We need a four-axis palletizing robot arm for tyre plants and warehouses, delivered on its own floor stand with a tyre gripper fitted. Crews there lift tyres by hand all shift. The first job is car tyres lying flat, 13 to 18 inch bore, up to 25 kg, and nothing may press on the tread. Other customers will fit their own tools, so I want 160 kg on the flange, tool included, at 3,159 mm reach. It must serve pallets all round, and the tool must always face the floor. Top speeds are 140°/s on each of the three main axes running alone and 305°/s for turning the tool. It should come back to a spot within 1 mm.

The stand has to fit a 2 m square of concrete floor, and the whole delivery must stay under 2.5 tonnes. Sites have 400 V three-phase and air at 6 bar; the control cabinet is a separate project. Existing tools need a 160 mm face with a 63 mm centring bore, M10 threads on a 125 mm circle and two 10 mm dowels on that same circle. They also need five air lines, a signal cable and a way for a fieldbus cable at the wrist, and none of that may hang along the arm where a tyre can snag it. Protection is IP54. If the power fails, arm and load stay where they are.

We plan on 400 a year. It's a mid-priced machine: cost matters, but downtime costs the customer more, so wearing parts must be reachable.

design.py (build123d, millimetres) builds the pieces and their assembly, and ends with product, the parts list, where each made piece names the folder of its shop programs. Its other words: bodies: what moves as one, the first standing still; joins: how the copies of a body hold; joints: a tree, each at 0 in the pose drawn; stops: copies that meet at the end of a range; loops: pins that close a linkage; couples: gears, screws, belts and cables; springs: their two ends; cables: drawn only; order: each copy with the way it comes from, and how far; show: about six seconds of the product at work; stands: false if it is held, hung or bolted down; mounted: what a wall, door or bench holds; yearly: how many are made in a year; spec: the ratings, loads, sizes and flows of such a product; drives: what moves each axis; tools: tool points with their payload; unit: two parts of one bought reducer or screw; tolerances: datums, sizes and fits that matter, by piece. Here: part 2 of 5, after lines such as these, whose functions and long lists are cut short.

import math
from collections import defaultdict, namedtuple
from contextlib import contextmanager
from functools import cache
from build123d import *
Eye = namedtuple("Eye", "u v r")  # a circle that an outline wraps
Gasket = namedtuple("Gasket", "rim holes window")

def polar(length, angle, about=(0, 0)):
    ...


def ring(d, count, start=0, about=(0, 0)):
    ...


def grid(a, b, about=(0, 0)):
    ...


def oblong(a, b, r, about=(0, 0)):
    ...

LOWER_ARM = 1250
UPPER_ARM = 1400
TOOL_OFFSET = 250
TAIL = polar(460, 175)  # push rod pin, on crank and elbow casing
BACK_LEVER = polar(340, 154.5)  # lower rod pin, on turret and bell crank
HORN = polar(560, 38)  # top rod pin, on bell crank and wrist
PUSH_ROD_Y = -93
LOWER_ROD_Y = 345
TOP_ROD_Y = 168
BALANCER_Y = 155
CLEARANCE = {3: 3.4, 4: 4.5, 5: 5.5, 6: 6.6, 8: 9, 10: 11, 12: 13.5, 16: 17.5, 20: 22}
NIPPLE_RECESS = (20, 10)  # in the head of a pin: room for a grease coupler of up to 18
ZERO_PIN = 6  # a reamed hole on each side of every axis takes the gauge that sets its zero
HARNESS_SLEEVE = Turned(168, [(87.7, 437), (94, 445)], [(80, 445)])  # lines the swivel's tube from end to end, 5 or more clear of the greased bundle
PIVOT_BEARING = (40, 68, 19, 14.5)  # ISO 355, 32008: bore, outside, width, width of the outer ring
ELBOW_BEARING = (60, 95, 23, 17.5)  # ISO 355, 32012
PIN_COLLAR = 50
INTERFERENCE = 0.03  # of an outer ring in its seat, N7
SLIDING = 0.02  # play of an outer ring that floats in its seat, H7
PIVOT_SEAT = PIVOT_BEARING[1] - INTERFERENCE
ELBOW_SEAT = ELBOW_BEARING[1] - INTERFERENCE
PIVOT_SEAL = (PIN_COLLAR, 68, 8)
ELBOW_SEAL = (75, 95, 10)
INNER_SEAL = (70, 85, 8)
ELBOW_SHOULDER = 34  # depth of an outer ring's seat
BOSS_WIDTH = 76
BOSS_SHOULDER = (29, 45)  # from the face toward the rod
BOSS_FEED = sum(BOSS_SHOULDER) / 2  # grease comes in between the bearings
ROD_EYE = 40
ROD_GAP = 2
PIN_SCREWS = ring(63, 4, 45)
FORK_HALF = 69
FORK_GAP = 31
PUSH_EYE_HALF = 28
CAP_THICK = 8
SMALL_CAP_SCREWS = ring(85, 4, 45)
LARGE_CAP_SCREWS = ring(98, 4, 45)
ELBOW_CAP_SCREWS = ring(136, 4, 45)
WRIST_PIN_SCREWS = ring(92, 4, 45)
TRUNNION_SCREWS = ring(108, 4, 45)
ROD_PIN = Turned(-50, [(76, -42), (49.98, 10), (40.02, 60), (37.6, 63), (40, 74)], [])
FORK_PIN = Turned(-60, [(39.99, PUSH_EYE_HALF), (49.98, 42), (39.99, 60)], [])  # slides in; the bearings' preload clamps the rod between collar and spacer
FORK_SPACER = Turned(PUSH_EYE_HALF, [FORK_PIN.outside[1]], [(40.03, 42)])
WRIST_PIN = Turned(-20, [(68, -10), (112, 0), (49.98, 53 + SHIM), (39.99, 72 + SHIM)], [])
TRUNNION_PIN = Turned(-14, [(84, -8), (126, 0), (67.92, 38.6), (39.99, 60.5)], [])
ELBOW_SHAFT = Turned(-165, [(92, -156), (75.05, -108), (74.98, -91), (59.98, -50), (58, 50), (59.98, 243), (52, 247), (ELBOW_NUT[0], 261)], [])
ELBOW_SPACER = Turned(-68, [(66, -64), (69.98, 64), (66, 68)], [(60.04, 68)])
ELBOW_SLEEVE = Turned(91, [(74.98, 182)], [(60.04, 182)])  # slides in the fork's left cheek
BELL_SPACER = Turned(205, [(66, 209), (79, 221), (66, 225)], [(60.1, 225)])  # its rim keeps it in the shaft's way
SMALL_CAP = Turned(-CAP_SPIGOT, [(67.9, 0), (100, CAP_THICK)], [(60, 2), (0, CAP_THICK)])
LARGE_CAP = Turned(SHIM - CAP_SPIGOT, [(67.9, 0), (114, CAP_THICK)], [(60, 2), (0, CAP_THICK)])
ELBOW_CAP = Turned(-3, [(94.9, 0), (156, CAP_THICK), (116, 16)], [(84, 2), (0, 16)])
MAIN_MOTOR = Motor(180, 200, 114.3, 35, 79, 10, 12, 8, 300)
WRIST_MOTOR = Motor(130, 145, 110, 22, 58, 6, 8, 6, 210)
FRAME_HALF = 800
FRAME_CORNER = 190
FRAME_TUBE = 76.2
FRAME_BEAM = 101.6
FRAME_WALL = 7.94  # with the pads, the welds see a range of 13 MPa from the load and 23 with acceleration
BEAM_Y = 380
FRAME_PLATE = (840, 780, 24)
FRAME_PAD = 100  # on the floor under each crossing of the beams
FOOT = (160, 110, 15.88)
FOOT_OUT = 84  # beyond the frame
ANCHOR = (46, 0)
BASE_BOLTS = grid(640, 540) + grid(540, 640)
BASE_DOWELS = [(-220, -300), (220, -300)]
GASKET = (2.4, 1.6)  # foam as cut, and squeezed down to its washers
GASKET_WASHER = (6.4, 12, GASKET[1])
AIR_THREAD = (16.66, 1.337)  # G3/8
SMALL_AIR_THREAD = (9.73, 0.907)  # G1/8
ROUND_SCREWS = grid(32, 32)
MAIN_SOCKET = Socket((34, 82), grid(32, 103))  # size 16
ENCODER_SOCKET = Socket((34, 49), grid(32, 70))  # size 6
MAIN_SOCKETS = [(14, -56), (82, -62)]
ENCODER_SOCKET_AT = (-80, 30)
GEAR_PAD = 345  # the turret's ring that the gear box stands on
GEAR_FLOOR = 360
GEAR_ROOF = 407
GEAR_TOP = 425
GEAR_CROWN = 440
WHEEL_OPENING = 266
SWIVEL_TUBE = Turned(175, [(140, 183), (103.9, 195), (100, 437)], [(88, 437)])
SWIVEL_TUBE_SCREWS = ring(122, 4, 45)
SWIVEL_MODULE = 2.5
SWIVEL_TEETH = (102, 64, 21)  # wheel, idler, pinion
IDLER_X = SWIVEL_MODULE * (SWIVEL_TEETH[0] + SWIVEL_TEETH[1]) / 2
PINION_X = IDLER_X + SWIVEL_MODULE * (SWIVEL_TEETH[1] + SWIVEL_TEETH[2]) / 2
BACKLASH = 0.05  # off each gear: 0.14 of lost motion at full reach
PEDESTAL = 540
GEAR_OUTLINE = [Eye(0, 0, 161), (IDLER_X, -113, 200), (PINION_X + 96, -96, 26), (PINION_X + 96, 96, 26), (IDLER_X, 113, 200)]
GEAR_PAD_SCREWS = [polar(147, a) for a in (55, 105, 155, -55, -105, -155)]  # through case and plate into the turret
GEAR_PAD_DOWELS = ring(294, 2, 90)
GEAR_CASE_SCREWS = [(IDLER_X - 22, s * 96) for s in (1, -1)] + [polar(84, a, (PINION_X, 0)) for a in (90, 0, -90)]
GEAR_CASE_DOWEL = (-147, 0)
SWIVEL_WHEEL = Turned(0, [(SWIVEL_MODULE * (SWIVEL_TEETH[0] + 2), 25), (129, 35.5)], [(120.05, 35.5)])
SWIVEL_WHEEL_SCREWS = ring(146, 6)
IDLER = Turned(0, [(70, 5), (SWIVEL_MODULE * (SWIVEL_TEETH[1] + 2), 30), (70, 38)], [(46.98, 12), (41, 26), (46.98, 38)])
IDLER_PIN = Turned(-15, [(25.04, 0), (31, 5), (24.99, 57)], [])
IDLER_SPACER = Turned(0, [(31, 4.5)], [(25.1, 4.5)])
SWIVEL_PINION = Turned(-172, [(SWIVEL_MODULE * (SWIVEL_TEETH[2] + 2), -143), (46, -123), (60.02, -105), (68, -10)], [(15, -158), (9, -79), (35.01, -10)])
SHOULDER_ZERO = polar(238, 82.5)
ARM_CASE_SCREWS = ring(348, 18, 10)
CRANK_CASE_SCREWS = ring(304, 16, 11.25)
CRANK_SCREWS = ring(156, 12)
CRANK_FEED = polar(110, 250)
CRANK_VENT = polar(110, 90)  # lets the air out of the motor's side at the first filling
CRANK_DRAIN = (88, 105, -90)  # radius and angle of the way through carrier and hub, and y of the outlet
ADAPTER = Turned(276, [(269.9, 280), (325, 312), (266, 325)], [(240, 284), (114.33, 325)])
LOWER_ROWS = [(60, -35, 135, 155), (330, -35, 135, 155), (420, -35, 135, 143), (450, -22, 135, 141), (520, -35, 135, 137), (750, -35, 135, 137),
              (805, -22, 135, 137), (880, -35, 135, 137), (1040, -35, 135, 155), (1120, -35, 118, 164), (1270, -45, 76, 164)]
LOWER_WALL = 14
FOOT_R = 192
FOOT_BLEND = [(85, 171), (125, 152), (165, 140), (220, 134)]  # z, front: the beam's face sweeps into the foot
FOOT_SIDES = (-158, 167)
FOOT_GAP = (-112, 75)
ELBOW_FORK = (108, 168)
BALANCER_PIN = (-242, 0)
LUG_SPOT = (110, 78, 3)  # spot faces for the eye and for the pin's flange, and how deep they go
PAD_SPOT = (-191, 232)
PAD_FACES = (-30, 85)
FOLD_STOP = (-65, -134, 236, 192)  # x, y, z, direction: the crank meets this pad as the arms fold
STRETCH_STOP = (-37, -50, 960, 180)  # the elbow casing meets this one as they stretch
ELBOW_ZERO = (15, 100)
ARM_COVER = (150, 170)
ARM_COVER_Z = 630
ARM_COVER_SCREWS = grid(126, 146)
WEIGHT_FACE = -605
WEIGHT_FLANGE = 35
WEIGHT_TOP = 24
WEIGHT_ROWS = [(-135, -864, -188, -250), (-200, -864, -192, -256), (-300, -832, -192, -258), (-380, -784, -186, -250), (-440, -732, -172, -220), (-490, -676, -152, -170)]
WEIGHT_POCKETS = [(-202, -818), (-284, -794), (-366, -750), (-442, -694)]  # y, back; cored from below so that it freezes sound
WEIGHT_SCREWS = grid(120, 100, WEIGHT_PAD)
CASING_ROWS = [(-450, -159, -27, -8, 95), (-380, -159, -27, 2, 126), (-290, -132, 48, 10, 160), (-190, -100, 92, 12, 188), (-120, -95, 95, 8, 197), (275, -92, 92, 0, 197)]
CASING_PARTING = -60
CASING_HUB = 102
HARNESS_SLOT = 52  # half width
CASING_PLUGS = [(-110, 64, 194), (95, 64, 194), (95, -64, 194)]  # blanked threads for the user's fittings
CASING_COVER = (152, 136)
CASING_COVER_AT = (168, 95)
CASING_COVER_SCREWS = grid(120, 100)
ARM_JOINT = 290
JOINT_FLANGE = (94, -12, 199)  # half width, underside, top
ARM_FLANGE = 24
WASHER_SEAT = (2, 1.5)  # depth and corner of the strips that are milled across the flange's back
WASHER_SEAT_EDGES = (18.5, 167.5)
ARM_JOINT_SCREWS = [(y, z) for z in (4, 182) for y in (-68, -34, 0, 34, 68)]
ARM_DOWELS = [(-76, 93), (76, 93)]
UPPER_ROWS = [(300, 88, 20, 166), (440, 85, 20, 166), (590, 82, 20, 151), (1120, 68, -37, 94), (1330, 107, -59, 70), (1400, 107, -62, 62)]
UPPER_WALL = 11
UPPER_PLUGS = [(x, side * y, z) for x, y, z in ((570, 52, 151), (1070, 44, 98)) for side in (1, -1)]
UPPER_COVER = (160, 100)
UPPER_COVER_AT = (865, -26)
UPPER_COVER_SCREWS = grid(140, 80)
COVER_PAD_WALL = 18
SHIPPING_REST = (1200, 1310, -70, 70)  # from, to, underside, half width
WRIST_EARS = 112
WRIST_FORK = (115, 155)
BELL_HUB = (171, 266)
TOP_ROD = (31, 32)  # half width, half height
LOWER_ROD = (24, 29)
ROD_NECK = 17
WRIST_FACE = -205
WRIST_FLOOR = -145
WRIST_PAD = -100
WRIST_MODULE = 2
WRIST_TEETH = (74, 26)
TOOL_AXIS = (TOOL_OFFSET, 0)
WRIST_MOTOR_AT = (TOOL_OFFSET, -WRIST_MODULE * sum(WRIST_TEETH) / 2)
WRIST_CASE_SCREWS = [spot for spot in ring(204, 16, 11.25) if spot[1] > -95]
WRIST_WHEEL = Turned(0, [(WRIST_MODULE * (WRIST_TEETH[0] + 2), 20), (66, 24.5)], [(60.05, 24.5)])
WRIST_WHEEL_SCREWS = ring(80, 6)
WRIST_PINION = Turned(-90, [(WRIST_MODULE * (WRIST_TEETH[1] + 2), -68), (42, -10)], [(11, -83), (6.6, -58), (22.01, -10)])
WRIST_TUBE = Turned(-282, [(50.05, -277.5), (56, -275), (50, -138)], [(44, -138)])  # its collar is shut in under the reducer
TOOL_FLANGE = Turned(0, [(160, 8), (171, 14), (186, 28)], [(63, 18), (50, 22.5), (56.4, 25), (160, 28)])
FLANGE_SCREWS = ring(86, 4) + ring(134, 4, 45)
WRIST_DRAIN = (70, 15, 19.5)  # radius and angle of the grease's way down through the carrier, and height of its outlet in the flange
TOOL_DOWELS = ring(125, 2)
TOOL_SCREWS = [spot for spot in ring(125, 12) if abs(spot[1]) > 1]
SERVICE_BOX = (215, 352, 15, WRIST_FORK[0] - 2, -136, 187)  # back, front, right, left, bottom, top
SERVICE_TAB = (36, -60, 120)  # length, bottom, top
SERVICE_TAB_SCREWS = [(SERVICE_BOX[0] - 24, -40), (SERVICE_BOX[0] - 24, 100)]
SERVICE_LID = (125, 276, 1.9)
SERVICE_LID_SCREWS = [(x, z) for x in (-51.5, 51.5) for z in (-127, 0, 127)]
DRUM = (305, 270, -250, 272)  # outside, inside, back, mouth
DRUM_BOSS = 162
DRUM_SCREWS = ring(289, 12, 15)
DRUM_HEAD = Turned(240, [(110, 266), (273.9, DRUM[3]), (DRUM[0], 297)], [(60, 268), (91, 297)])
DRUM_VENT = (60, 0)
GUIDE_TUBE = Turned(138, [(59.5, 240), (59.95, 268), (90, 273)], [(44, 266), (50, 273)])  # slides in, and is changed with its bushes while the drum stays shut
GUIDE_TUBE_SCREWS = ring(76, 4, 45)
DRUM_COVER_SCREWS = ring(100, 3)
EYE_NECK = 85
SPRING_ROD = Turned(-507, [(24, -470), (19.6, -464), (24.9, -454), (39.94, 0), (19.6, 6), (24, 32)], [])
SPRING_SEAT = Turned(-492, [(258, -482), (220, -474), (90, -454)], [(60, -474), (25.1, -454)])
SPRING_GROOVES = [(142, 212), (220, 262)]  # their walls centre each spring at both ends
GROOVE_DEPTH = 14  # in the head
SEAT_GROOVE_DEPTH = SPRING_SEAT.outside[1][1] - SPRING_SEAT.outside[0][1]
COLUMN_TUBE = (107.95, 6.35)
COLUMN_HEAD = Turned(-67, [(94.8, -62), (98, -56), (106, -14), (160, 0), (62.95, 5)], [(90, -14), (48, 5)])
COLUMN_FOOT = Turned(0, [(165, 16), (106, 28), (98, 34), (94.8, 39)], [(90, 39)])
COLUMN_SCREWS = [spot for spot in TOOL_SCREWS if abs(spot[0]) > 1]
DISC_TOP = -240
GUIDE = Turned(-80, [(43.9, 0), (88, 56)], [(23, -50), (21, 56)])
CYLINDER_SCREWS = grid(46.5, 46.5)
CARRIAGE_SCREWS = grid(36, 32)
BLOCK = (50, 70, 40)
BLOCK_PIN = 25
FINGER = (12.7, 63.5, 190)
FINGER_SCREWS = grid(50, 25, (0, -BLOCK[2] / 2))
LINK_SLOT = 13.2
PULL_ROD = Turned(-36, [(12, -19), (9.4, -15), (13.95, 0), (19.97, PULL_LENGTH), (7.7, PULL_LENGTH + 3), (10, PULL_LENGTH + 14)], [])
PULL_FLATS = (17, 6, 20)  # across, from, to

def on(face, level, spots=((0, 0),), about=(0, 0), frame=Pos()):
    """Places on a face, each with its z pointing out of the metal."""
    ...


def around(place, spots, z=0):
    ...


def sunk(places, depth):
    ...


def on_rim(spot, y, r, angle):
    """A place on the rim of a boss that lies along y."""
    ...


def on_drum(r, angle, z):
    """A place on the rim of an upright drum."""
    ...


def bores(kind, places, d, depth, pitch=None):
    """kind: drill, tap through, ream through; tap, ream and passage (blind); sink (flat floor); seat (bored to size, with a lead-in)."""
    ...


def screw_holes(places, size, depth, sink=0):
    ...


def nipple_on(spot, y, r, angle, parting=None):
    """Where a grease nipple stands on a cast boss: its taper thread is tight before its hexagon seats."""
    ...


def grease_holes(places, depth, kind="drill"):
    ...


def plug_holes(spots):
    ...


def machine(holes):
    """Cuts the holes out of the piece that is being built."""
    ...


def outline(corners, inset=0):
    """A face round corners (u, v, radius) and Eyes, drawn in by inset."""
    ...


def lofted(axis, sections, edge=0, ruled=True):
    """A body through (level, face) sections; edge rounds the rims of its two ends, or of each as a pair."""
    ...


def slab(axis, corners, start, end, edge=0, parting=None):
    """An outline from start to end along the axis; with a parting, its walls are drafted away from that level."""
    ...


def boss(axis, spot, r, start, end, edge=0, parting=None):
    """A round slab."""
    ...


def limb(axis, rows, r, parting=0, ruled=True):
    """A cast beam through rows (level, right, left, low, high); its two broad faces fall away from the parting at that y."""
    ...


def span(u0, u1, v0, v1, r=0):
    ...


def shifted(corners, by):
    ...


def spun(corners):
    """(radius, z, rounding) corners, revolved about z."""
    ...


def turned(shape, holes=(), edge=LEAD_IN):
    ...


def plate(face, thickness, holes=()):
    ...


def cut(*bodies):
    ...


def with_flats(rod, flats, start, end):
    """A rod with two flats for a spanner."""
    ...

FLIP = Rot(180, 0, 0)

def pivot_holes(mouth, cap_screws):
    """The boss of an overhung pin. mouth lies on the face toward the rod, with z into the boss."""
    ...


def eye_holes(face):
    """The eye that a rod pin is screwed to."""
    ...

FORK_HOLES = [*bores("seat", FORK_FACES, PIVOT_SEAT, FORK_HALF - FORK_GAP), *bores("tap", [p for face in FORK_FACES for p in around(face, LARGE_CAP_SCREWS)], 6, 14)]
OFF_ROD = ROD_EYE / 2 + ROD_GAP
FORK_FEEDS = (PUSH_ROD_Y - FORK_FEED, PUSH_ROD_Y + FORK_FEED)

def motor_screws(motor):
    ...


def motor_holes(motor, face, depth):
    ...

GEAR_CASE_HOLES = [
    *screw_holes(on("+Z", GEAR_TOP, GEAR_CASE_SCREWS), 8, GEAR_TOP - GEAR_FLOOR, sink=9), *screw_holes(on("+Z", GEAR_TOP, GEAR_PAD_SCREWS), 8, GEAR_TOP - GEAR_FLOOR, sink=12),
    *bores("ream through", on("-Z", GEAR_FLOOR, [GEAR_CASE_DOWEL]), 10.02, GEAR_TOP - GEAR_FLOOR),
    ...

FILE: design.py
@cache
def gear_case_casting():
    lobes = [corner for a in (45, 135, 225, 315) for corner in ((*polar(66, a - 45), 40), Eye(*polar(MAIN_MOTOR.circle / 2, a), 21))]
    with BuildPart() as case:
        add(slab("Z", GEAR_OUTLINE, GEAR_FLOOR, GEAR_TOP, (0, 4), GEAR_FLOOR))
        add(boss("Z", (0, 0), 94, GEAR_ROOF, GEAR_CROWN, (0, 4), GEAR_FLOOR))
        add(slab("Z", shifted(lobes, (PINION_X, 0)), GEAR_ROOF, PEDESTAL, parting=GEAR_FLOOR))
        for x, r in ((0, 135), (118, 104), (IDLER_X, 88), (270, 78), (PINION_X, 72)):
            cut(boss("Z", (x, 0), r, GEAR_FLOOR, GEAR_ROOF, parting=GEAR_FLOOR))
        cut(Pos(PINION_X, 0) * spun([(0, GEAR_ROOF, 0), (44.5, GEAR_ROOF, 0), (44.5, 435, 0), (50.5, 453, 0), (50.5, PEDESTAL, 0), (0, PEDESTAL, 0)]))  # the cone leads the pinion's bearing in
    return case.part


def make_gear_case():
    with BuildPart() as case:
        add(gear_case_casting())
        machine(GEAR_CASE_HOLES)
    return case.part


ELBOW = (0, LOWER_ARM)
ARM_FACE, = on("+Y", FOOT_SIDES[1])
ELBOW_CAP_FACE, = on("-Y", -ELBOW_FORK[1], [ELBOW])
BALANCER_MOUTH, = on("+Y", BALANCER_Y - BOSS_WIDTH / 2, [BALANCER_PIN])
ARM_COVER_FACE, = on("-X", -39, [(0, ARM_COVER_Z)])
PAD_PLACES = on("-X", PAD_FACES[0], [PAD_SPOT]) + on("+X", PAD_FACES[1], [PAD_SPOT])
FOLD_PAD, STRETCH_PAD = (on_rim((x, z), y, 0, angle) for x, y, z, angle in (FOLD_STOP, STRETCH_STOP))
LUG_FACE = BALANCER_MOUTH * Pos(0, 0, -ROD_GAP)
LUG_BACK = LUG_FACE * Pos(0, 0, -ROD_EYE) * FLIP
LOWER_ARM_HOLES = [
    *bores("seat", [ARM_FACE], 328, 22), *bores("tap", around(ARM_FACE, ARM_CASE_SCREWS), 12, 26),
    *bores("seat", on("-Y", FOOT_SIDES[0]), 250.05, 27),  # the crank's bearing floats here, F7, so that only the two reducers locate arm and crank
    *bores("seat", [ELBOW_CAP_FACE], ELBOW_BEARING[1], 12), *bores("seat", sunk([ELBOW_CAP_FACE], 12), ELBOW_SEAL[0], 48),
    *bores("seat", on("+Y", ELBOW_FORK[1], [ELBOW]), ELBOW_SEAL[0], 60), *bores("tap", around(ELBOW_CAP_FACE, ELBOW_CAP_SCREWS), 6, 14),
    *eye_holes(LUG_BACK), *bores("seat", [LUG_FACE], PIN_COLLAR, ROD_EYE + LUG_SPOT[2]), *bores("sink", sunk([LUG_BACK], -LUG_SPOT[2]), *LUG_SPOT[1:]),
    *bores("sink", on("+Y", FOOT_SIDES[1], [BALANCER_PIN]), LUG_SPOT[0], FOOT_SIDES[1] - LUG_FACE.position.Y),
    *bores("tap through", around(ARM_COVER_FACE, ARM_COVER_SCREWS), 6, 20),
    *bores("tap", [*PAD_PLACES, FOLD_PAD], 8, 22), *bores("tap through", [STRETCH_PAD], 8, 20),
    *bores("ream", on("-Y", -232, [SHOULDER_ZERO]), ZERO_PIN, 12), *bores("ream through", on("-Y", -160, [ELBOW_ZERO], ELBOW), ZERO_PIN, 48),
]


@cache
def lower_arm_casting():
    w = LOWER_WALL
    with BuildPart() as arm:
        add(limb("Z", [(z, -half, half, back, front) for z, back, front, half in LOWER_ROWS], 16))
        add(boss("Y", (0, 0), FOOT_R, *FOOT_SIDES, edge=4, parting=0))
        add(limb("Z", [(z, -153, 153, 60, front) for z, front in FOOT_BLEND], 16, ruled=False))
        add(slab("Y", [(-30, 1135, 10), (100, 1150, 10), Eye(*ELBOW, 91)], -ELBOW_FORK[1], ELBOW_FORK[1], edge=5, parting=0))
        add(slab("Y", span(-12, 42, 1300, 1362, 12), -160, -112, edge=4, parting=0))  # zero mark
        add(slab("X", oblong(ARM_COVER[0] + 6, ARM_COVER[1] + 6, 14, (0, ARM_COVER_Z)), -39, -25))
        # boss of the stop pads
        add(slab("Y", [(*polar(76, 60 * k, (42, 278)), 14) for k in range(6)], -232, -140, edge=(7, 0), parting=0))
        add(slab("Y", oblong(58, 58, 12, (48, 292)), -240, -225, edge=(4, 0), parting=0))
        add(slab("X", oblong(76, 50, 8, (-178, PAD_SPOT[1])), *PAD_FACES))
        add([FOLD_PAD * boss("Z", (0, 0), 20.5, -40, 0), STRETCH_PAD * boss("Z", (0, 0), 23, -10, 0)])
        # hollow, the two forks, and the windows
        cut(limb("Z", [(z, w - half, half - w, back + w, front - w) for z, back, front, half in LOWER_ROWS[:5]]
                 + [(715, w - 137, 137 - w, w - 35, 135 - w), (805, -112, 112, w - 22, 95), (880, -100, 100, w - 35, 71), (1010, -92, 92, w - 35, 42)], 12))
        cut(lofted("Z", [(z, outline(span(x, 200, -half, half, 12))) for z, x, half in ((725, 137, 85), (790, 117, 108), (990, 60, 108))]))
        cut(slab("Y", [(200, 985, 0), (200, 1400, 0), (-120, 1400, 0), (-120, 1050, 0), (-10, 1050, 0), (-10, 985, 0)], -ELBOW_FORK[0], ELBOW_FORK[0]))
        for side in (-1, 1):
            cut(slab("Y", [(-60, 905, 0), (-14, 930, 10), (-14, 990, 10), (-60, 1015, 0)], *sorted((side * 118, side * 200))))  # notch for a sling
        cut(slab("Y", [(-220, 350, 0), (-220, -220, 0), (85, -220, 0), (85, -155, 0), Eye(0, 0, 174), (100, 150, 0), (0, 350, 0)], *FOOT_GAP))
        cut(slab("X", span(-55, 50, -260, 100, 45), 0, 220), slab("X", oblong(96, 116, 20, (0, ARM_COVER_Z)), -45, -10))
        add(boss("Y", (0, 0), FOOT_R - 6, FOOT_GAP[1], 160))  # shuts the reducer's grease pocket off from the hollow
        add(boss("Y", (0, 0), 140, -150, FOOT_GAP[0]))  # hub of the crank's bearing
        cut(boss("X", PAD_SPOT, 22, PAD_FACES[1], 125), boss("Y", (45, 290), 42, -206, -100))
        cut(boss("Y", (0, 0), 166, 95, 147), boss("Y", (0, 0), 118, -140, FOOT_GAP[0]))
        add(slab("Y", [Eye(*BALANCER_PIN, 48), (-150, -95, 6), (-176, 0, 150), (-150, 95, 6)], LUG_BACK.position.Y - LUG_SPOT[2], LUG_FACE.position.Y + LUG_SPOT[2]))
    return arm.part


def make_lower_arm():
    with BuildPart() as arm:
        add(lower_arm_casting())
        machine(LOWER_ARM_HOLES)
    return arm.part


CRANK_FACE, = on("-Y", FOOT_SIDES[0])
CRANK_JOURNAL = (200.03, 25)
CRANK_PARTING = -103
CRANK_GREASE = [nipple_on(TAIL, y, 60, 100, CRANK_PARTING) for y in FORK_FEEDS]
CRANK_HUB = 122
CRANK_OUTLET = on_rim((0, 0), CRANK_DRAIN[2], CRANK_HUB, CRANK_DRAIN[1])
CRANK_HOLES = [
    *bores("seat", [CRANK_FACE], 100, 6), *bores("sink", [CRANK_FACE], 60, 8), *bores("tap", around(CRANK_FACE, CRANK_SCREWS), 16, 30), *FORK_HOLES,
    *screw_holes(on("-X", WEIGHT_FACE, WEIGHT_SCREWS), 16, WEIGHT_FLANGE), *grease_holes(CRANK_GREASE, 28),
    *bores("passage", around(CRANK_FACE, [polar(*CRANK_DRAIN[:2])]), 8, CRANK_DRAIN[2] - FOOT_SIDES[0] + 5),
    *bores("tap", [CRANK_OUTLET], 10, 11, 1), *bores("passage", [CRANK_OUTLET], 7, CRANK_HUB - CRANK_DRAIN[0]),
]


def fork_slot(corners):
    return slab("Y", corners, PUSH_ROD_Y - FORK_GAP, PUSH_ROD_Y + FORK_GAP)


@cache
def crank_casting():
    front = WEIGHT_FACE + WEIGHT_FLANGE
    with BuildPart() as crank:
        add(slab("Y", [Eye(0, 0, CRANK_HUB), (-165, 30, 60), (-330, 62, 100), Eye(*TAIL, 54), (-400, -50, 40)], -106, -30, edge=6, parting=CRANK_PARTING))
        add(slab("Y", [(-212, 30, 12), (-330, 64, 100), Eye(*TAIL, 56), (-530, -71, 30), (front - 20, -71, 8), (front - 20, -232, 8), (-452, -228, 12), (-446, -150, 15),
                       (-290, -140, 40), (-205, -70, 15)],
                 -159, -100, edge=6, parting=CRANK_PARTING))
        add(boss("Y", TAIL, 60, PUSH_ROD_Y - FORK_HALF, PUSH_ROD_Y + FORK_HALF, parting=CRANK_PARTING))
        add(boss("Y", (0, 0), 107, FOOT_SIDES[0] + CRANK_JOURNAL[1], -100, parting=CRANK_PARTING))
        add(boss("Y", (0, 0), CRANK_JOURNAL[0] / 2, FOOT_SIDES[0], -120))
        add(slab("X", span(-345, -126, -235, -68, 18), WEIGHT_FACE, front))
        add(slab("Z", [(front - 5, -330, 0), (-470, -150, 0), (front - 5, -150, 0)], -162, -138))
        cut(slab("Y", [(-250, 10, 12), (-385, 38, 12), (-385, -35, 12), (-250, -35, 12)], -170, -140, edge=(0, 6)))
        cut(slab("Y", span(-420, -290, -120, -58, 14), -170, -130, edge=(0, 6)))
        cut(fork_slot([(-300, 130, 0), (-300, 50, 0), (-380, 13, 20), (-440, -40, 40), (-620, -110, 0), (-620, 130, 0)]))
        cut(boss("Y", (0, 0), 58, -125, -20, edge=(12, 0)), boss("Y", (0, 0), 88, -102, -20, edge=(10, 0)))
        cut(slab("Y", [(-128, 22, 12), (-310, 28, 12), (-365, 8, 12), (-365, -34, 12), (-128, -72, 12)], -84, -20, edge=(8, 0)))
        add(boss("Y", polar(*CRANK_DRAIN[:2]), 15, CRANK_PARTING, CRANK_DRAIN[2] + 16, edge=(0, 4), parting=CRANK_PARTING))  # round the grease's way
    return crank.part


def make_crank():
    with BuildPart() as crank:
        add(crank_casting())
        machine(CRANK_HOLES)
    return crank.part


WEIGHT_HOLES = [*bores("tap", on("+X", WEIGHT_FACE, WEIGHT_SCREWS), 16, 30), *bores("tap", on("+Z", WEIGHT_TOP, [(-705, -215), (-705, -340)]), 12, 20)]


@cache
def counterweight_casting():
    front = WEIGHT_FACE - 3
    with BuildPart() as weight:
        add(lofted("Y", [(y, outline([(front, WEIGHT_TOP, 24), (back + 8, WEIGHT_TOP, 30), (back, knee, 24), (front, low, 24)])) for y, back, knee, low in WEIGHT_ROWS], edge=16, ruled=False))
        add(slab("X", span(-345, -160, -228, -70, 18), WEIGHT_FACE - 20, WEIGHT_FACE))
        for y, back in WEIGHT_POCKETS:
            cut(slab("Z", span(back, WEIGHT_FACE - 44, y - 14, y + 14, 13), -280, WEIGHT_TOP - 48))
    return weight.part


def make_counterweight():
    with BuildPart() as weight:
        add(counterweight_casting())
        machine(WEIGHT_HOLES)
    return weight.part


PUSH_ROD_HOLES = [*bores("seat", on("-Y", -PUSH_EYE_HALF, [(0, 0), ELBOW]), PIVOT_BEARING[0] + SLIDING, 2 * PUSH_EYE_HALF), *bores("tap", on("-Y", -25, [(-238, 627)]), 12, 20),
                  *bores("tap through", on("-Y", -25, [(-80, 95), (-205, 340), (-205, 920), (-80, 1160)]), 8, 50)]  # for the fixture


@cache
def push_rod_casting():
    with BuildPart() as rod:
        add(slab("Y", [Eye(0, 0, 56), (0, 160, 200), (-110, 320, 150), (-110, 840, 90), (-50, 925, 70), (-50, 1020, 90), (10, 1110, 200), Eye(*ELBOW, 56),
                       (-262, 975, 260), (-262, 285, 260)], -25, 25, edge=8, parting=0))
        for spot in ((0, 0), ELBOW):
            add(boss("Y", spot, 44, -PUSH_EYE_HALF, PUSH_EYE_HALF, parting=0))
        cut(lofted("Y", [(y, Pos(-111, 951) * Face(Wire.make_circle(r))) for y, r in ((-26, 28), (0, 26), (26, 28))]))  # sling hole
    return rod.part


def make_push_rod():
    with BuildPart() as rod:
        add(push_rod_casting())
        machine(PUSH_ROD_HOLES)
    return rod.part


HUB_FACES = on("-Y", -CASING_HUB) + on("+Y", CASING_HUB)
CASING_COVER_FACE, = on("-Y", -98, [CASING_COVER_AT])
CASING_GREASE = [nipple_on(TAIL, y, 63, 175, CASING_PARTING) for y in FORK_FEEDS]
ELBOW_GREASE = [nipple_on((0, 0), side * (CASING_HUB - ELBOW_SHOULDER - 4), 84, 240, CASING_PARTING) for side in (-1, 1)]
CASING_HOLES = [
    *bores("seat", HUB_FACES, ELBOW_SEAT, ELBOW_SHOULDER), *FORK_HOLES,
    *bores("seat", sunk(HUB_FACES, ELBOW_SHOULDER), INNER_SEAL[1], CASING_HUB - ELBOW_SHOULDER - HARNESS_SLOT),
    *grease_holes(CASING_GREASE, 32), *grease_holes(ELBOW_GREASE, 47), *plug_holes(CASING_PLUGS), *bores("ream", on("-Y", -103, [ELBOW_ZERO]), ZERO_PIN, 12),
    *bores("tap", on("+X", ARM_JOINT, ARM_JOINT_SCREWS), 12, 22), *bores("ream", on("+X", ARM_JOINT, ARM_DOWELS), 10, 12),
    *bores("tap through", around(CASING_COVER_FACE, CASING_COVER_SCREWS), 6, 20),
]


def joint_flange(start, end):
    return slab("X", span(-JOINT_FLANGE[0], *JOINT_FLANGE, 12), start, end)


@cache
def elbow_casing_casting():
    with BuildPart() as casing:
        add(limb("X", CASING_ROWS, 16, CASING_PARTING))
        add(slab("Y", [Eye(0, 0, 84), (130, 30, 8), (-140, 40, 8)], -90, 90, edge=5, parting=CASING_PARTING))
        add(boss("Y", (0, 0), 76, -CASING_HUB, CASING_HUB, edge=3, parting=CASING_PARTING))
        add(boss("Y", TAIL, 63, PUSH_ROD_Y - FORK_HALF, PUSH_ROD_Y + FORK_HALF, edge=2, parting=CASING_PARTING))
        add(joint_flange(ARM_JOINT - 32, ARM_JOINT))
        add(slab("Y", oblong(CASING_COVER[0] + 6, CASING_COVER[1] + 6, 34, CASING_COVER_AT), -98, -85, parting=0))
        add(slab("Y", span(-15, 72, 86, 146, 8), -103, -85, edge=(3, 0), parting=0))  # zero mark
        cut(limb("X", [(-340, -128, -10, 22, 124), (-290, -118, 32, 23, 146), (-190, -87, 79, 25, 175), (-120, -82, 82, 22, 184), (225, -80, 80, 16, 184), (255, -62, 62, 32, 154),
                       (ARM_JOINT, -62, 62, 32, 154)], 12, -40))
        for side in (-1, 1):
            add(boss("Y", (0, 0), 62, *sorted((side * HARNESS_SLOT, side * 90))))  # bearing hubs
        cut(slab("Y", span(-135, 110, -120, 60, 10), -HARNESS_SLOT, HARNESS_SLOT), boss("Y", (0, 0), 36, -CASING_HUB, CASING_HUB))  # the harness comes in round the shaft
        cut(slab("Y", oblong(100, 84, 30, CASING_COVER_AT), -100, -70))
        cut(fork_slot([(-540, -40, 0), (-320, -40, 0), (-385, 60, 30), (-345, 160, 0), (-540, 160, 0)]))
    return casing.part


def make_elbow_casing():
    with BuildPart() as casing:
        add(elbow_casing_casting())
        machine(CASING_HOLES)
    return casing.part


WRIST = (UPPER_ARM, 0)
EAR_FACES = on("-Y", -WRIST_EARS, [WRIST]) + on("+Y", WRIST_EARS, [WRIST])
UPPER_COVER_FACE, = on("-Z", UPPER_COVER_AT[1], [(UPPER_COVER_AT[0], 0)])
UPPER_ARM_HOLES = [
    *bores("seat", EAR_FACES, PIVOT_SEAT, BOSS_SHOULDER[0]), *bores("sink", EAR_FACES, 60, BOSS_SHOULDER[0] + 4),
    *screw_holes(on("-X", ARM_JOINT, ARM_JOINT_SCREWS), 12, ARM_FLANGE), *bores("ream", on("-X", ARM_JOINT, ARM_DOWELS), 10.02, 13),
    *bores("tap", around(UPPER_COVER_FACE, UPPER_COVER_SCREWS), 6, 11), *plug_holes(UPPER_PLUGS),
]


@cache
def upper_arm_casting():
    w, (x, z), (start, end, under, rest) = UPPER_WALL, UPPER_COVER_AT, SHIPPING_REST
    with BuildPart() as arm:
        add(limb("X", [(at, -half, half, low, high) for at, half, low, high in UPPER_ROWS], 18))
        add(joint_flange(ARM_JOINT, ARM_JOINT + ARM_FLANGE + WASHER_SEAT[0]))
        add(boss("Y", WRIST, 66, -WRIST_EARS, WRIST_EARS, edge=4, parting=0))
        add(slab("Z", oblong(UPPER_COVER[0] + 6, UPPER_COVER[1] + 6, 13, (x, 0)), z, z + 34))
        add(slab("Y", [(700, 16, 0), (780, z + 2, 40), (1040, z + 2, 0), (1040, 16, 0)], -55, 55, parting=0))  # ramps to the cover's pad
        add(slab("Z", oblong(44, 70, 10, (410, 0)), 10, 26, edge=(4, 0)))
        add(slab("Y", span(start, end, under, -35, 8), -rest, rest, edge=4, parting=0))
        cut(limb("X", [(ARM_JOINT, -62, 62, 32, 154), (320, -62, 62, 32, 154)] + [(at, w - half, half - w, low + w, high - w) for at, half, low, high in UPPER_ROWS[1:4]]
                 + [(1290, -84, 84, -43, 63), (1340, -84, 84, -46, 56), (1362, -46, 46, -46, 53)], 10))
        cut(slab("Z", span(1345, 1520, -52, 52, 40), -80, 80), slab("Z", oblong(110, 72, 10, (x, 0)), z - 5, z + 50))
        cut(slab("Y", [(670, 42, 6), (770, z + COVER_PAD_WALL, 40), (990, z + COVER_PAD_WALL, 6), (990, 42, 6)], -44, 44, edge=5))
        cut(slab("Y", span(start + w, end - w, under + w + 1, -20, 6), w + 1 - rest, rest - w - 1, edge=5))
    return arm.part


def make_upper_arm():
    seat = ARM_JOINT + ARM_FLANGE
    with BuildPart() as arm:
        add(upper_arm_casting())
        for edge, outward in zip(WASHER_SEAT_EDGES, (-40, 40)):
            cut(slab("Y", span(seat, seat + 10, *sorted((edge, edge + outward)), WASHER_SEAT[1]), -100, 100))
        machine(UPPER_ARM_HOLES)
    return arm.part


BELL_BACK_MOUTH, = on("-Y", LOWER_ROD_Y - OFF_ROD, [BACK_LEVER])
BELL_FRONT_MOUTH, = on("+Y", TOP_ROD_Y + OFF_ROD, [HORN])
BELL_FACES = on("-Y", BELL_HUB[0]) + on("+Y", BELL_HUB[1])
BELL_PARTING = 252
BELL_SLING = (232, 225)

BELL_GREASE = [nipple_on(BACK_LEVER, LOWER_ROD_Y - OFF_ROD - BOSS_FEED, 55, 180, BELL_PARTING), nipple_on(HORN, TOP_ROD_Y + OFF_ROD + BOSS_FEED, 55, 10, BELL_PARTING),
               nipple_on((0, 0), 215, 83, 230, BELL_PARTING)]
BELL_HOLES = [
    *pivot_holes(BELL_BACK_MOUTH, SMALL_CAP_SCREWS), *pivot_holes(BELL_FRONT_MOUTH, SMALL_CAP_SCREWS),
    *bores("seat", BELL_FACES[:1], ELBOW_SEAT, ELBOW_SHOULDER), *bores("seat", BELL_FACES[1:], ELBOW_SEAT, 41), *bores("sink", BELL_FACES[1:], 84, 62),
    *bores("tap", around(BELL_FACES[1], ELBOW_CAP_SCREWS), 6, 14), *grease_holes(BELL_GREASE, 43),
    *bores("tap through", on("+Y", 258, [BELL_SLING, (-120, 120), (60, 150)]), 8, 47),  # one for a sling, two more for the fixture
]


@cache
def bell_crank_casting():
    back, front = LOWER_ROD_Y - OFF_ROD, TOP_ROD_Y + OFF_ROD
    with BuildPart() as crank:
        add(slab("Y", [Eye(0, 0, 78), (170, 95, 300), Eye(*HORN, 40), (-232, 200, 14), (-232, 85, 20), (-120, 45, 100)], 216, 258, edge=7, parting=BELL_PARTING))
        add(slab("Y", [Eye(*BACK_LEVER, 42), (-190, 80, 20), (-150, 205, 20)], 250, 305, edge=(0, 7), parting=BELL_PARTING))
        add(lofted("Y", [(BELL_PARTING, outline([Eye(-200, 182, 18), Eye(390, 343, 18)])), (302, outline([Eye(-200, 182, 15), Eye(95, 262.5, 15)]))]))  # back rib
        add(slab("Y", [(*spot, 5) for spot in ring(52, 4, 83, BELL_SLING)], 211, 220, edge=(2, 0)))
        add(boss("Y", (0, 0), 83, *BELL_HUB, edge=3, parting=BELL_PARTING))
        add(boss("Y", BACK_LEVER, 55, back - BOSS_WIDTH, back, edge=2, parting=BELL_PARTING))
        add(boss("Y", HORN, 55, front, front + BOSS_WIDTH, edge=2, parting=BELL_PARTING))
        cut(boss("Y", (-190, 146), 30, 210, 262, edge=(0, 10)))
    return crank.part


def make_bell_crank():
    with BuildPart() as crank:
        add(bell_crank_casting())
        machine(BELL_HOLES)
    return crank.part


TOP_ROD_FACES = on("-Y", -ROD_EYE / 2) + on("+Y", ROD_EYE / 2, [(UPPER_ARM, 0)])
LOWER_ROD_FACES = on("-Y", -ROD_EYE / 2) + on("+Y", ROD_EYE / 2, [(LOWER_ARM, 0)])
TOP_ROD_HOLES = [hole for face in TOP_ROD_FACES for hole in eye_holes(face)]
LOWER_ROD_HOLES = [hole for face in LOWER_ROD_FACES for hole in eye_holes(face)]


def rod_casting(length, half_width, half_height):
    with BuildPart() as rod:
        rows = [(20, ROD_NECK), (55, ROD_NECK), (110, half_width)]
        add(limb("X", [(x, -y, y, -half_height, half_height) for x, y in rows + [(length - x, y) for x, y in rows[::-1]]], 6))
        for end in (Pos(), Pos(length, 0) * Rot(0, 0, 180)):
            cut(end * slab("Y", [(0, 45, 0), (120, 45, 0), (120, 22, 4), (236, -45, 0), (0, -45, 0)], ROD_NECK - 1, 50, parting=50))  # room for the lever beside the eye
            add(end * boss("Y", (0, 0), 47, -ROD_EYE / 2, ROD_EYE / 2, edge=2, parting=0))
    return rod.part


def top_rod_casting():
    return rod_casting(UPPER_ARM, *TOP_ROD)


def lower_rod_casting():
    return rod_casting(LOWER_ARM, *LOWER_ROD)


def make_top_rod():
    with BuildPart() as rod:
        add(top_rod_casting())
        machine(TOP_ROD_HOLES)
    return rod.part


def make_lower_rod():
    with BuildPart() as rod:
        add(lower_rod_casting())
        machine(LOWER_ROD_HOLES)
    return rod.part


WRIST_FACES = on("-Y", -WRIST_FORK[1]) + on("+Y", WRIST_FORK[1])
HORN_MOUTH, = on("-Y", TOP_ROD_Y - OFF_ROD, [HORN])
WRIST_UNDER, = on("-Z", WRIST_FACE, [TOOL_AXIS])
WRIST_MOTOR_FACE = Pos(*WRIST_MOTOR_AT, WRIST_PAD)
WRIST_INLET, = on("+Z", WRIST_FLOOR, [(-64, -12)], TOOL_AXIS)
HORN_GREASE = nipple_on(HORN, TOP_ROD_Y - OFF_ROD - BOSS_FEED, 62, 30)
WRIST_ZERO, = on("+X", 387, [(0, -95)])
WRIST_HOLES = [
    *bores("seat", WRIST_FACES, PIN_COLLAR, WRIST_FORK[1] - WRIST_FORK[0]), *bores("tap", [p for face in WRIST_FACES for p in around(face, WRIST_PIN_SCREWS)], 8, 18),
    *pivot_holes(HORN_MOUTH, LARGE_CAP_SCREWS), *grease_holes([HORN_GREASE], 35), *bores("ream", [WRIST_ZERO], ZERO_PIN, 12),
    *bores("seat", [WRIST_UNDER], 182, 11), *bores("sink", [WRIST_UNDER], 160, 40), *bores("seat", sunk([WRIST_UNDER], 40), 78 + SLIDING, 11), *bores("seat", sunk([WRIST_UNDER], 51), PIVOT_SEAL[1], 14),
    *bores("tap", on("-Z", WRIST_FACE, WRIST_CASE_SCREWS, TOOL_AXIS), 8, 20),
    *motor_holes(WRIST_MOTOR, WRIST_MOTOR_FACE, 7), *bores("sink", [WRIST_MOTOR_FACE], 62, 92),
    *bores("tap", on("-Y", SERVICE_BOX[3], SERVICE_TAB_SCREWS), 6, 14), *bores("tap through", [WRIST_INLET], 10, 20, 1),
]


@cache
def wrist_housing_casting():
    inner, outer, horn = WRIST_FORK[0], TOP_ROD_Y - OFF_ROD - 3, TOP_ROD_Y - OFF_ROD - BOSS_WIDTH
    under = [(10, -116, 16), (62, -128, 60), (125, -200, 12)]
    front = [(382, -200, 8), (382, 10, 80), (456, 120, 60), (452, 265, 100)]
    with BuildPart() as housing:
        # left wall with the horn, and the front wall that leans on it
        add(slab("Y", [Eye(0, 0, 60), *under, *front, Eye(*HORN, 56), (345, 295, 60), (70, 62, 40)], inner, outer, edge=6))
        add(slab("Y", [(360, -190, 0), (381, -190, 0), (381, 10, 80), (455, 120, 60), (451, 320, 0), (428, 320, 0), (433, 126, 40), (360, 16, 100)], -125, inner + 10)
            & slab("X", [(-118, -200, 0), (inner + 10, -200, 0), (inner + 10, 320, 0), (horn + 18, 320, 0), (horn + 18, 262, 60), (-100, -138, 20), (-118, -146, 0)], 300, 500))
        add(lofted("Z", [(192, outline(span(240, 440, inner - 1, inner + 10))), (282, outline(span(345, 440, horn + 17, inner + 10))), (335, outline(span(392, 440, horn + 17, inner + 10)))]))
        add(boss("Y", HORN, 62, horn, horn + BOSS_WIDTH, edge=3))
        add(slab("Y", span(SERVICE_BOX[0] - SERVICE_TAB[0] - 4, SERVICE_BOX[0] + 6, *SERVICE_TAB[1:], 8), SERVICE_BOX[3], inner + 5))
        add([slab("X", span(64, 134, 134, 200, 12), 440, 460, edge=(0, 3)), WRIST_ZERO * boss("Z", (0, 0), 12, -12, 0, edge=(0, 2))])
        add(boss("X", (86, 180), 15, 450, 464, edge=(0, 2)))
        # right cheek, floor and motor pad
        add(slab("Y", [Eye(0, 0, 60), *under, (215, -200, 8), (215, -146, 8), (115, -125, 90)], -outer - 6, -inner, edge=6))
        for side in (-1, 1):
            add(boss("Y", (0, 0), 66, *sorted(side * y for y in WRIST_FORK), edge=4))
        add(slab("Z", [(122, -140, 10), (190, -152, 40), (318, -152, 30), (383, -100, 30), (383, outer - 3, 8), (122, outer - 3, 8)], -201, WRIST_FLOOR, edge=4))
        add(boss("Z", TOOL_AXIS, 118, WRIST_FACE, -190))
        add(boss("Z", TOOL_AXIS, 46, -150, -140))
        add(slab("Z", oblong(136, 136, 22, WRIST_MOTOR_AT), -158, WRIST_PAD, edge=(8, 0)))
        add(slab("Y", oblong(30, 34, 4, (TOOL_OFFSET, -123)), -172, -164, edge=(2, 0)))  # pad on its flank
    return housing.part


def make_wrist_housing():
    with BuildPart() as housing:
        add(wrist_housing_casting())
        machine(WRIST_HOLES)
    return housing.part


DRUM_FACES = on("-Y", -DRUM_BOSS) + on("+Y", DRUM_BOSS)
DRUM_HOLES = [*bores("seat", on("+Z", DRUM[3]), 274, 8), *bores("tap", on("+Z", DRUM[3], DRUM_SCREWS), 8, 18), *bores("seat", DRUM_FACES, 50 - INTERFERENCE, 21),
              *bores("tap through", on("-Z", DRUM[2], DRUM_COVER_SCREWS), 6, 18)]


@cache
def balancer_drum_casting():
    outside, inside, back, mouth = DRUM
    with BuildPart() as drum:
        add(spun([(0, back, 0), (70, back, 0), (outside / 2, back + 10, 18), (outside / 2, mouth, 0), (0, mouth, 0)]))
        add(spun([(0, -11, 0), (outside / 2 + 6, -8, 4), (outside / 2 + 6, 8, 4), (0, 11, 0)]))  # band
        add(boss("Y", (0, 0), 50, -DRUM_BOSS, DRUM_BOSS, parting=0))
        cut(spun([(0, back, 0), (32, back, 0), (32, back + 18, 0), (70, back + 18, 0), (inside / 2, back + 26, 10), (inside / 2, mouth, 0), (0, mouth, 0)]))
    return drum.part


def make_balancer_drum():
    with BuildPart() as drum:
        add(balancer_drum_casting())
        machine(DRUM_HOLES)
    return drum.part


BALANCER_EYE_MOUTH, = on("+Y", -BOSS_WIDTH / 2)
BALANCER_GREASE = nipple_on((0, 0), BOSS_FEED - BOSS_WIDTH / 2, 51, 212)
BALANCER_EYE_HOLES = [*pivot_holes(BALANCER_EYE_MOUTH, SMALL_CAP_SCREWS), *bores("tap", on("-Z", -EYE_NECK), 24, 37), *grease_holes([BALANCER_GREASE], 24)]


@cache
def balancer_eye_casting():
    with BuildPart() as eye:
        add(boss("Y", (0, 0), 51, -BOSS_WIDTH / 2, BOSS_WIDTH / 2, parting=0))
        add(limb("Z", [(-EYE_NECK, -24, 24, -24, 24), (-30, -30, 30, -30, 30)], 14))
    return eye.part


def make_balancer_eye():
    with BuildPart() as eye:
        add(balancer_eye_casting())
        machine(BALANCER_EYE_HOLES)
    return eye.part


# Turned pieces and gears

def top(shape, spots, step=-1):
    return on("+Z", shape.outside[step][1], spots)


ROD_PIN_HOLES = screw_holes(on("-Z", ROD_PIN.start, PIN_SCREWS), 6, 8)
WRIST_PIN_GREASE, TRUNNION_GREASE = (on("-Z", pin.start + NIPPLE_RECESS[1])[0] for pin in (WRIST_PIN, TRUNNION_PIN))
WRIST_PIN_HOLES = [*screw_holes(on("-Z", -10, WRIST_PIN_SCREWS), 8, 10), *bores("sink", on("-Z", WRIST_PIN.start), *NIPPLE_RECESS), *bores("passage", top(WRIST_PIN, [(0, 0)]), 6, 50),
                   *grease_holes([WRIST_PIN_GREASE], 35)]
TRUNNION_PIN_HOLES = [*screw_holes(on("-Z", -8, TRUNNION_SCREWS), 6, 8), *bores("sink", on("-Z", TRUNNION_PIN.start), *NIPPLE_RECESS), *grease_holes([TRUNNION_GREASE], 58, "passage"),
                      *bores("drill", [on_drum(20.5, 90, 52)], 3, 20)]  # comes out where the needles carry no load
CAP_VENT = bores("tap through", on("+Z", CAP_THICK), 6, CAP_THICK)  # unplugged while greasing
SMALL_CAP_HOLES = screw_holes(on("+Z", CAP_THICK, SMALL_CAP_SCREWS), 6, CAP_THICK) + CAP_VENT
LARGE_CAP_HOLES = screw_holes(on("+Z", CAP_THICK, LARGE_CAP_SCREWS), 6, CAP_THICK) + CAP_VENT
ELBOW_CAP_HOLES = screw_holes(on("+Z", CAP_THICK, ELBOW_CAP_SCREWS), 6, CAP_THICK) + bores("tap through", top(ELBOW_CAP, [(0, 0)]), 6, 16)
SWIVEL_TUBE_HOLES = screw_holes(on("-Z", SWIVEL_TUBE.start, SWIVEL_TUBE_SCREWS), 6, 8)
SWIVEL_WHEEL_HOLES = screw_holes(top(SWIVEL_WHEEL, SWIVEL_WHEEL_SCREWS, 0), 8, 25, sink=9)
WRIST_WHEEL_HOLES = screw_holes(top(WRIST_WHEEL, WRIST_WHEEL_SCREWS, 0), 6, 20, sink=9)
ADAPTER_GREASE = top(ADAPTER, [CRANK_FEED, CRANK_VENT])
ADAPTER_HOLES = [*screw_holes(top(ADAPTER, CRANK_CASE_SCREWS, 1), 12, 32), *bores("tap", top(ADAPTER, motor_screws(MAIN_MOTOR)), 12, 26),
                 *bores("tap", ADAPTER_GREASE, 10, 10, 1), *bores("drill", ADAPTER_GREASE, 8, 41)]
WRIST_OUTLET = on_drum(93, *WRIST_DRAIN[1:])
TOOL_FLANGE_HOLES = [*screw_holes(on("-Z", 0, FLANGE_SCREWS), 10, 25, sink=11), *bores("tap", on("-Z", 0, TOOL_SCREWS), 10, 16), *bores("ream", on("-Z", 0, TOOL_DOWELS), 10, 8),
                     *bores("tap", [WRIST_OUTLET], 6, 8), *bores("passage", [WRIST_OUTLET], 5, 26), *bores("passage", on("+Z", 25, [polar(*WRIST_DRAIN[:2])]), 4, 5.5),
                     *bores("ream", [on_drum(93, 0, 20)], ZERO_PIN, 10)]
BREATHER, = top(DRUM_HEAD, [DRUM_VENT])
DRUM_HEAD_HOLES = [*screw_holes(top(DRUM_HEAD, DRUM_SCREWS), 8, 25), *bores("tap", [BREATHER], SMALL_AIR_THREAD[0], 9, SMALL_AIR_THREAD[1]), *bores("drill", [BREATHER], 8, 31),
                   *bores("tap", on("+Z", DRUM_HEAD.inside[0][1], GUIDE_TUBE_SCREWS), 5, 10)]
GUIDE_TUBE_HOLES = screw_holes(top(GUIDE_TUBE, GUIDE_TUBE_SCREWS), 5, 5)
COLUMN_HEAD_HOLES = screw_holes(on("+Z", 0, COLUMN_SCREWS), 10, 14) + bores("ream through", on("+Z", 0, TOOL_DOWELS), 10.02, 14)
COLUMN_FOOT_HOLES = bores("tap through", on("-Z", 0, COLUMN_SCREWS), 12, 16)  # the key for the head's screws passes through these
GUIDE_HOLES = screw_holes(top(GUIDE, CYLINDER_SCREWS), 8, 56)


def make_rod_pin():
    return turned(ROD_PIN, ROD_PIN_HOLES)


def make_fork_pin():
    return turned(FORK_PIN)


def make_fork_spacer():
    return turned(FORK_SPACER)


def make_wrist_pin():
    return turned(WRIST_PIN, WRIST_PIN_HOLES)


def make_trunnion_pin():
    return turned(TRUNNION_PIN, TRUNNION_PIN_HOLES)


def make_elbow_shaft():
    return turned(ELBOW_SHAFT)


def make_elbow_spacer():
    return turned(ELBOW_SPACER)


def make_bell_spacer():
    return turned(BELL_SPACER)


def make_seal_sleeve():
    return turned(ELBOW_SLEEVE)


def make_small_cap():
    return turned(SMALL_CAP, SMALL_CAP_HOLES)


def make_large_cap():
    return turned(LARGE_CAP, LARGE_CAP_HOLES)


def make_elbow_cap():
    return turned(ELBOW_CAP, ELBOW_CAP_HOLES)


def make_swivel_tube():
    return turned(SWIVEL_TUBE, SWIVEL_TUBE_HOLES)


def make_harness_sleeve():
    return turned(HARNESS_SLEEVE)


def make_wrist_tube():
    return turned(WRIST_TUBE)


def make_idler_pin():
    return turned(IDLER_PIN)


def make_idler_spacer():
    return turned(IDLER_SPACER)


def make_motor_adapter():
    return turned(ADAPTER, ADAPTER_HOLES)


def make_tool_flange():
    return turned(TOOL_FLANGE, TOOL_FLANGE_HOLES)


def make_drum_head():
    with BuildPart() as head:
        add(turned(DRUM_HEAD, DRUM_HEAD_HOLES))
        cut(*(Pos(0, 0, DRUM_HEAD.outside[0][1]) * sleeve(*groove, GROOVE_DEPTH) for groove in SPRING_GROOVES))
    return head.part


def make_guide_tube():
    return turned(GUIDE_TUBE, GUIDE_TUBE_HOLES)


def make_balancer_rod():
    return turned(SPRING_ROD)


def make_spring_seat():
    with BuildPart() as seat:
        add(turned(SPRING_SEAT))
        cut(Pos(0, 0, SPRING_SEAT.outside[0][1]) * sleeve(*SPRING_GROOVES[0], SEAT_GROOVE_DEPTH))
    return seat.part


def make_column_head():
    return turned(COLUMN_HEAD, COLUMN_HEAD_HOLES)


def make_column_foot():
    return turned(COLUMN_FOOT, COLUMN_FOOT_HOLES)


def make_rod_guide():
    return turned(GUIDE, GUIDE_HOLES)


def make_pull_rod():
    return with_flats(turned(PULL_ROD), *PULL_FLATS)


def tooth_gap(module, teeth):
    """The gap after the tooth that lies on +x: 20 degree involute flanks."""
    pitch = module * teeth / 2
    base, root, tip = pitch * math.cos(math.radians(20)), pitch - 1.25 * module, pitch + 1.1 * module
    involute = lambda r: math.tan(math.acos(base / r)) - math.acos(base / r)
    half = lambda r: math.degrees((math.pi * module + 2 * BACKLASH) / (4 * pitch) - involute(pitch) + involute(max(r, base)))
    radii = [max(root, base) + (tip - max(root, base)) * k / 5 for k in range(6)]
    a, b = ([polar(r, 180 / teeth + side * half(r)) for r in [root, *radii]] for side in (-1, 1))
    lines = [(a[0], b[0]), (a[-1], b[-1])] + [(flank[0], flank[1]) for flank in (a, b) if root < base]
    return Face(Wire([Edge.make_spline([Vector(p) for p in flank[1:]]) for flank in (a, b)] + [Edge.make_line(*ends) for ends in lines]))


def keyway_top(motor):
    return motor.shaft / 2 + {10: 3.3, 6: 2.8}[motor.key]  # DIN 6885


def keyway_end(motor):
    return 8 - motor.reach


def run_out(shape, motor):
    """The cross hole in which the keyway's slotting tool ends its stroke."""
    r = shape.outside[-1][0] / 2
    return bores("drill", [on_drum(r, 0, keyway_end(motor))], motor.key + 2, r - motor.shaft / 2 + 2)


def gear(shape, module, teeth, holes=(), motor=None):
    start, end = next((low, high) for low, (d, high) in zip([shape.start] + [z for _, z in shape.outside], shape.outside) if d == module * (teeth + 2))
    with BuildPart() as wheel:
        add(turned(shape, holes))
        gap = Pos(0, 0, start) * tooth_gap(module, teeth)
        extrude([Rot(0, 0, 360 * k / teeth) * gap for k in range(teeth)], end - start, dir=(0, 0, 1), mode=Mode.SUBTRACT)
        if motor:
            cut(slab("Z", span(0, keyway_top(motor), -motor.key / 2, motor.key / 2), keyway_end(motor), -10))
    return wheel.part


def make_swivel_wheel():
    return gear(SWIVEL_WHEEL, SWIVEL_MODULE, SWIVEL_TEETH[0], SWIVEL_WHEEL_HOLES)


def make_idler():
    return gear(IDLER, SWIVEL_MODULE, SWIVEL_TEETH[1])


def make_swivel_pinion():
    return gear(SWIVEL_PINION, SWIVEL_MODULE, SWIVEL_TEETH[2], run_out(SWIVEL_PINION, MAIN_MOTOR), MAIN_MOTOR)


def make_wrist_wheel():
    return gear(WRIST_WHEEL, WRIST_MODULE, WRIST_TEETH[0], WRIST_WHEEL_HOLES)


def make_wrist_pinion():
    return gear(WRIST_PINION, WRIST_MODULE, WRIST_TEETH[1], run_out(WRIST_PINION, WRIST_MOTOR), WRIST_MOTOR)


# Sawn pieces, along x: width, height, wall, length on the middle line, mitre

Tube = namedtuple("Tube", "w h wall length mitre")
MITRE = 22.5
MITRE_LOSS = FRAME_TUBE * math.tan(math.radians(MITRE))
FRAME_SIDE = Tube(FRAME_TUBE, FRAME_TUBE, FRAME_WALL, 2 * (FRAME_HALF - FRAME_CORNER) - MITRE_LOSS, MITRE)
FRAME_BEVEL = FRAME_SIDE._replace(length=FRAME_CORNER * math.sqrt(2) - MITRE_LOSS)
LONG_BEAM = Tube(FRAME_BEAM, FRAME_TUBE, FRAME_WALL, 2 * (FRAME_HALF - FRAME_TUBE), 0)
CROSS_BEAM = LONG_BEAM._replace(length=2 * BEAM_Y - FRAME_BEAM)
SHORT_BEAM = LONG_BEAM._replace(length=FRAME_HALF - FRAME_TUBE - BEAM_Y - FRAME_BEAM / 2)
COLUMN_ENDS = (DISC_TOP + COLUMN_FOOT.outside[-2][1], COLUMN_HEAD.outside[0][1])
FINGER_HOLES = screw_holes(on("+X", FINGER[0] / 2, FINGER_SCREWS), 6, FINGER[0])


def tube(size):
    reach, skew = size.length / 2, size.w * math.tan(math.radians(size.mitre))
    with BuildPart() as piece:
        with BuildSketch(Plane.YZ):
            RectangleRounded(size.w, size.h, 1.5 * size.wall)
            RectangleRounded(size.w - 2 * size.wall, size.h - 2 * size.wall, 0.5 * size.wall, mode=Mode.SUBTRACT)
        extrude(amount=reach + skew, both=True)
        if size.mitre:
            add(slab("Z", [(skew - reach, -size.w, 0), (reach - skew, -size.w, 0), (reach + skew, size.w, 0), (-reach - skew, size.w, 0)], -size.h, size.h), mode=Mode.INTERSECT)
    return piece.part


def make_frame_side():
    return tube(FRAME_SIDE)


def make_frame_corner():
    return tube(FRAME_BEVEL)


def make_long_beam():
    return tube(LONG_BEAM)


def make_cross_beam():
    return tube(CROSS_BEAM)


def make_short_beam():
    return tube(SHORT_BEAM)


def make_column():
    with BuildPart() as column:
        with BuildSketch(Plane.XY.offset(COLUMN_ENDS[0])):
            Circle(COLUMN_TUBE[0] / 2)
            Circle(COLUMN_TUBE[0] / 2 - COLUMN_TUBE[1], mode=Mode.SUBTRACT)
        extrude(amount=COLUMN_ENDS[1] - COLUMN_ENDS[0])
        machine(COLUMN_HOLES)
    return column.part


def make_finger():
    with BuildPart() as finger:
        Box(*FINGER, align=(Align.CENTER, Align.CENTER, Align.MAX))
        machine(FINGER_HOLES)
    return finger.part


BLOCK_SLOT = 27
BLOCK_HOLES = [*screw_holes(on("-Z", -BLOCK[2], CARRIAGE_SCREWS), 5, BLOCK[2]), *bores("ream through", on("-Y", -BLOCK[1] / 2, [(0, -BLOCK_PIN)]), 8, BLOCK[1]),
               *bores("tap", on("+X", BLOCK[0] / 2, FINGER_SCREWS), 6, 14)]


def make_finger_block():
    with BuildPart() as block:
        Box(*BLOCK, align=(Align.CENTER, Align.CENTER, Align.MAX))
        with Locations((0, 0, -BLOCK[2])):
            Box(BLOCK[0], LINK_SLOT, 2 * BLOCK_SLOT, mode=Mode.SUBTRACT)
        machine(BLOCK_HOLES)
    return block.part


# Sheet and plate: the laser's blank, then what is drilled

def blank(corners, *rounds, windows=()):
    """corners: an outline, or a diameter. rounds: (diameter, spots)."""
    with BuildSketch() as flat:
        add(outline(corners)) if isinstance(corners, list) else Circle(corners / 2)
        for d, spots in rounds:
            with Locations(*spots):
                Circle(d / 2, mode=Mode.SUBTRACT)
        for window in windows:
            add(outline(window), mode=Mode.SUBTRACT)
    return flat.sketch.face()


def each(middles, spots):
    return [(a + u, b + v) for a, b in middles for u, v in spots]


def gasket_shape(size, corner, spots, window):
    return Gasket(oblong(*size[:2], corner), (GASKET_WASHER[1] + 0.2, spots), oblong(*window, 4))


def foam(shape):
    return plate(blank(shape.rim, shape.holes, windows=[shape.window]), GASKET[0])


def port_holes(thickness, ports, sockets):
    return [*bores("tap through", on("+Z", thickness, ports), AIR_THREAD[0], thickness, AIR_THREAD[1]),
            *bores("tap through", on("+Z", thickness, each(sockets, ROUND_SCREWS)), 3, thickness)]


FRAME_PLATE_BLANK = blank(oblong(*FRAME_PLATE[:2], 10))
FRAME_PLATE_HOLES = [*bores("tap through", on("+Z", FRAME_PLATE[2], BASE_BOLTS), 20, FRAME_PLATE[2]), *bores("ream through", on("+Z", FRAME_PLATE[2], BASE_DOWELS), 20, FRAME_PLATE[2]),
                     *bores("tap through", on("+Z", FRAME_PLATE[2], grid(560, 400) + grid(300, 500)), 8, FRAME_PLATE[2])]  # for the fixture
FRAME_PAD_BLANK = blank(oblong(FRAME_PAD, FRAME_PAD, 8))
GEAR_PLATE = GEAR_FLOOR - GEAR_PAD
GEAR_PLATE_BLANK = blank(GEAR_OUTLINE, (WHEEL_OPENING, [(0, 0)]))
GEAR_PLATE_HOLES = [*screw_holes(on("+Z", GEAR_PLATE, GEAR_PAD_SCREWS), 8, GEAR_PLATE), *bores("tap through", on("+Z", GEAR_PLATE, GEAR_CASE_SCREWS), 8, GEAR_PLATE),
                    *(hole for d, spots in ((10.02, GEAR_PAD_DOWELS), (10, [GEAR_CASE_DOWEL]), (25, [(IDLER_X, 0)])) for hole in bores("ream through", on("+Z", GEAR_PLATE, spots), d, GEAR_PLATE))]
WRIST_SHIM_BLANK = blank(WRIST_PIN.outside[1][0], (51, [(0, 0)]), (CLEARANCE[8], WRIST_PIN_SCREWS))
SERVICE_LID_BLANK = blank(oblong(*SERVICE_LID[:2], 4), (CLEARANCE[4], SERVICE_LID_SCREWS))
FOOT_BLANK = blank(span(FOOT_OUT - FOOT[0], FOOT_OUT, -FOOT[1] / 2, FOOT[1] / 2, 8), (18, [ANCHOR]))
SOCKETS = [(ENCODER_SOCKET, ENCODER_SOCKET_AT), *((MAIN_SOCKET, spot) for spot in MAIN_SOCKETS)]
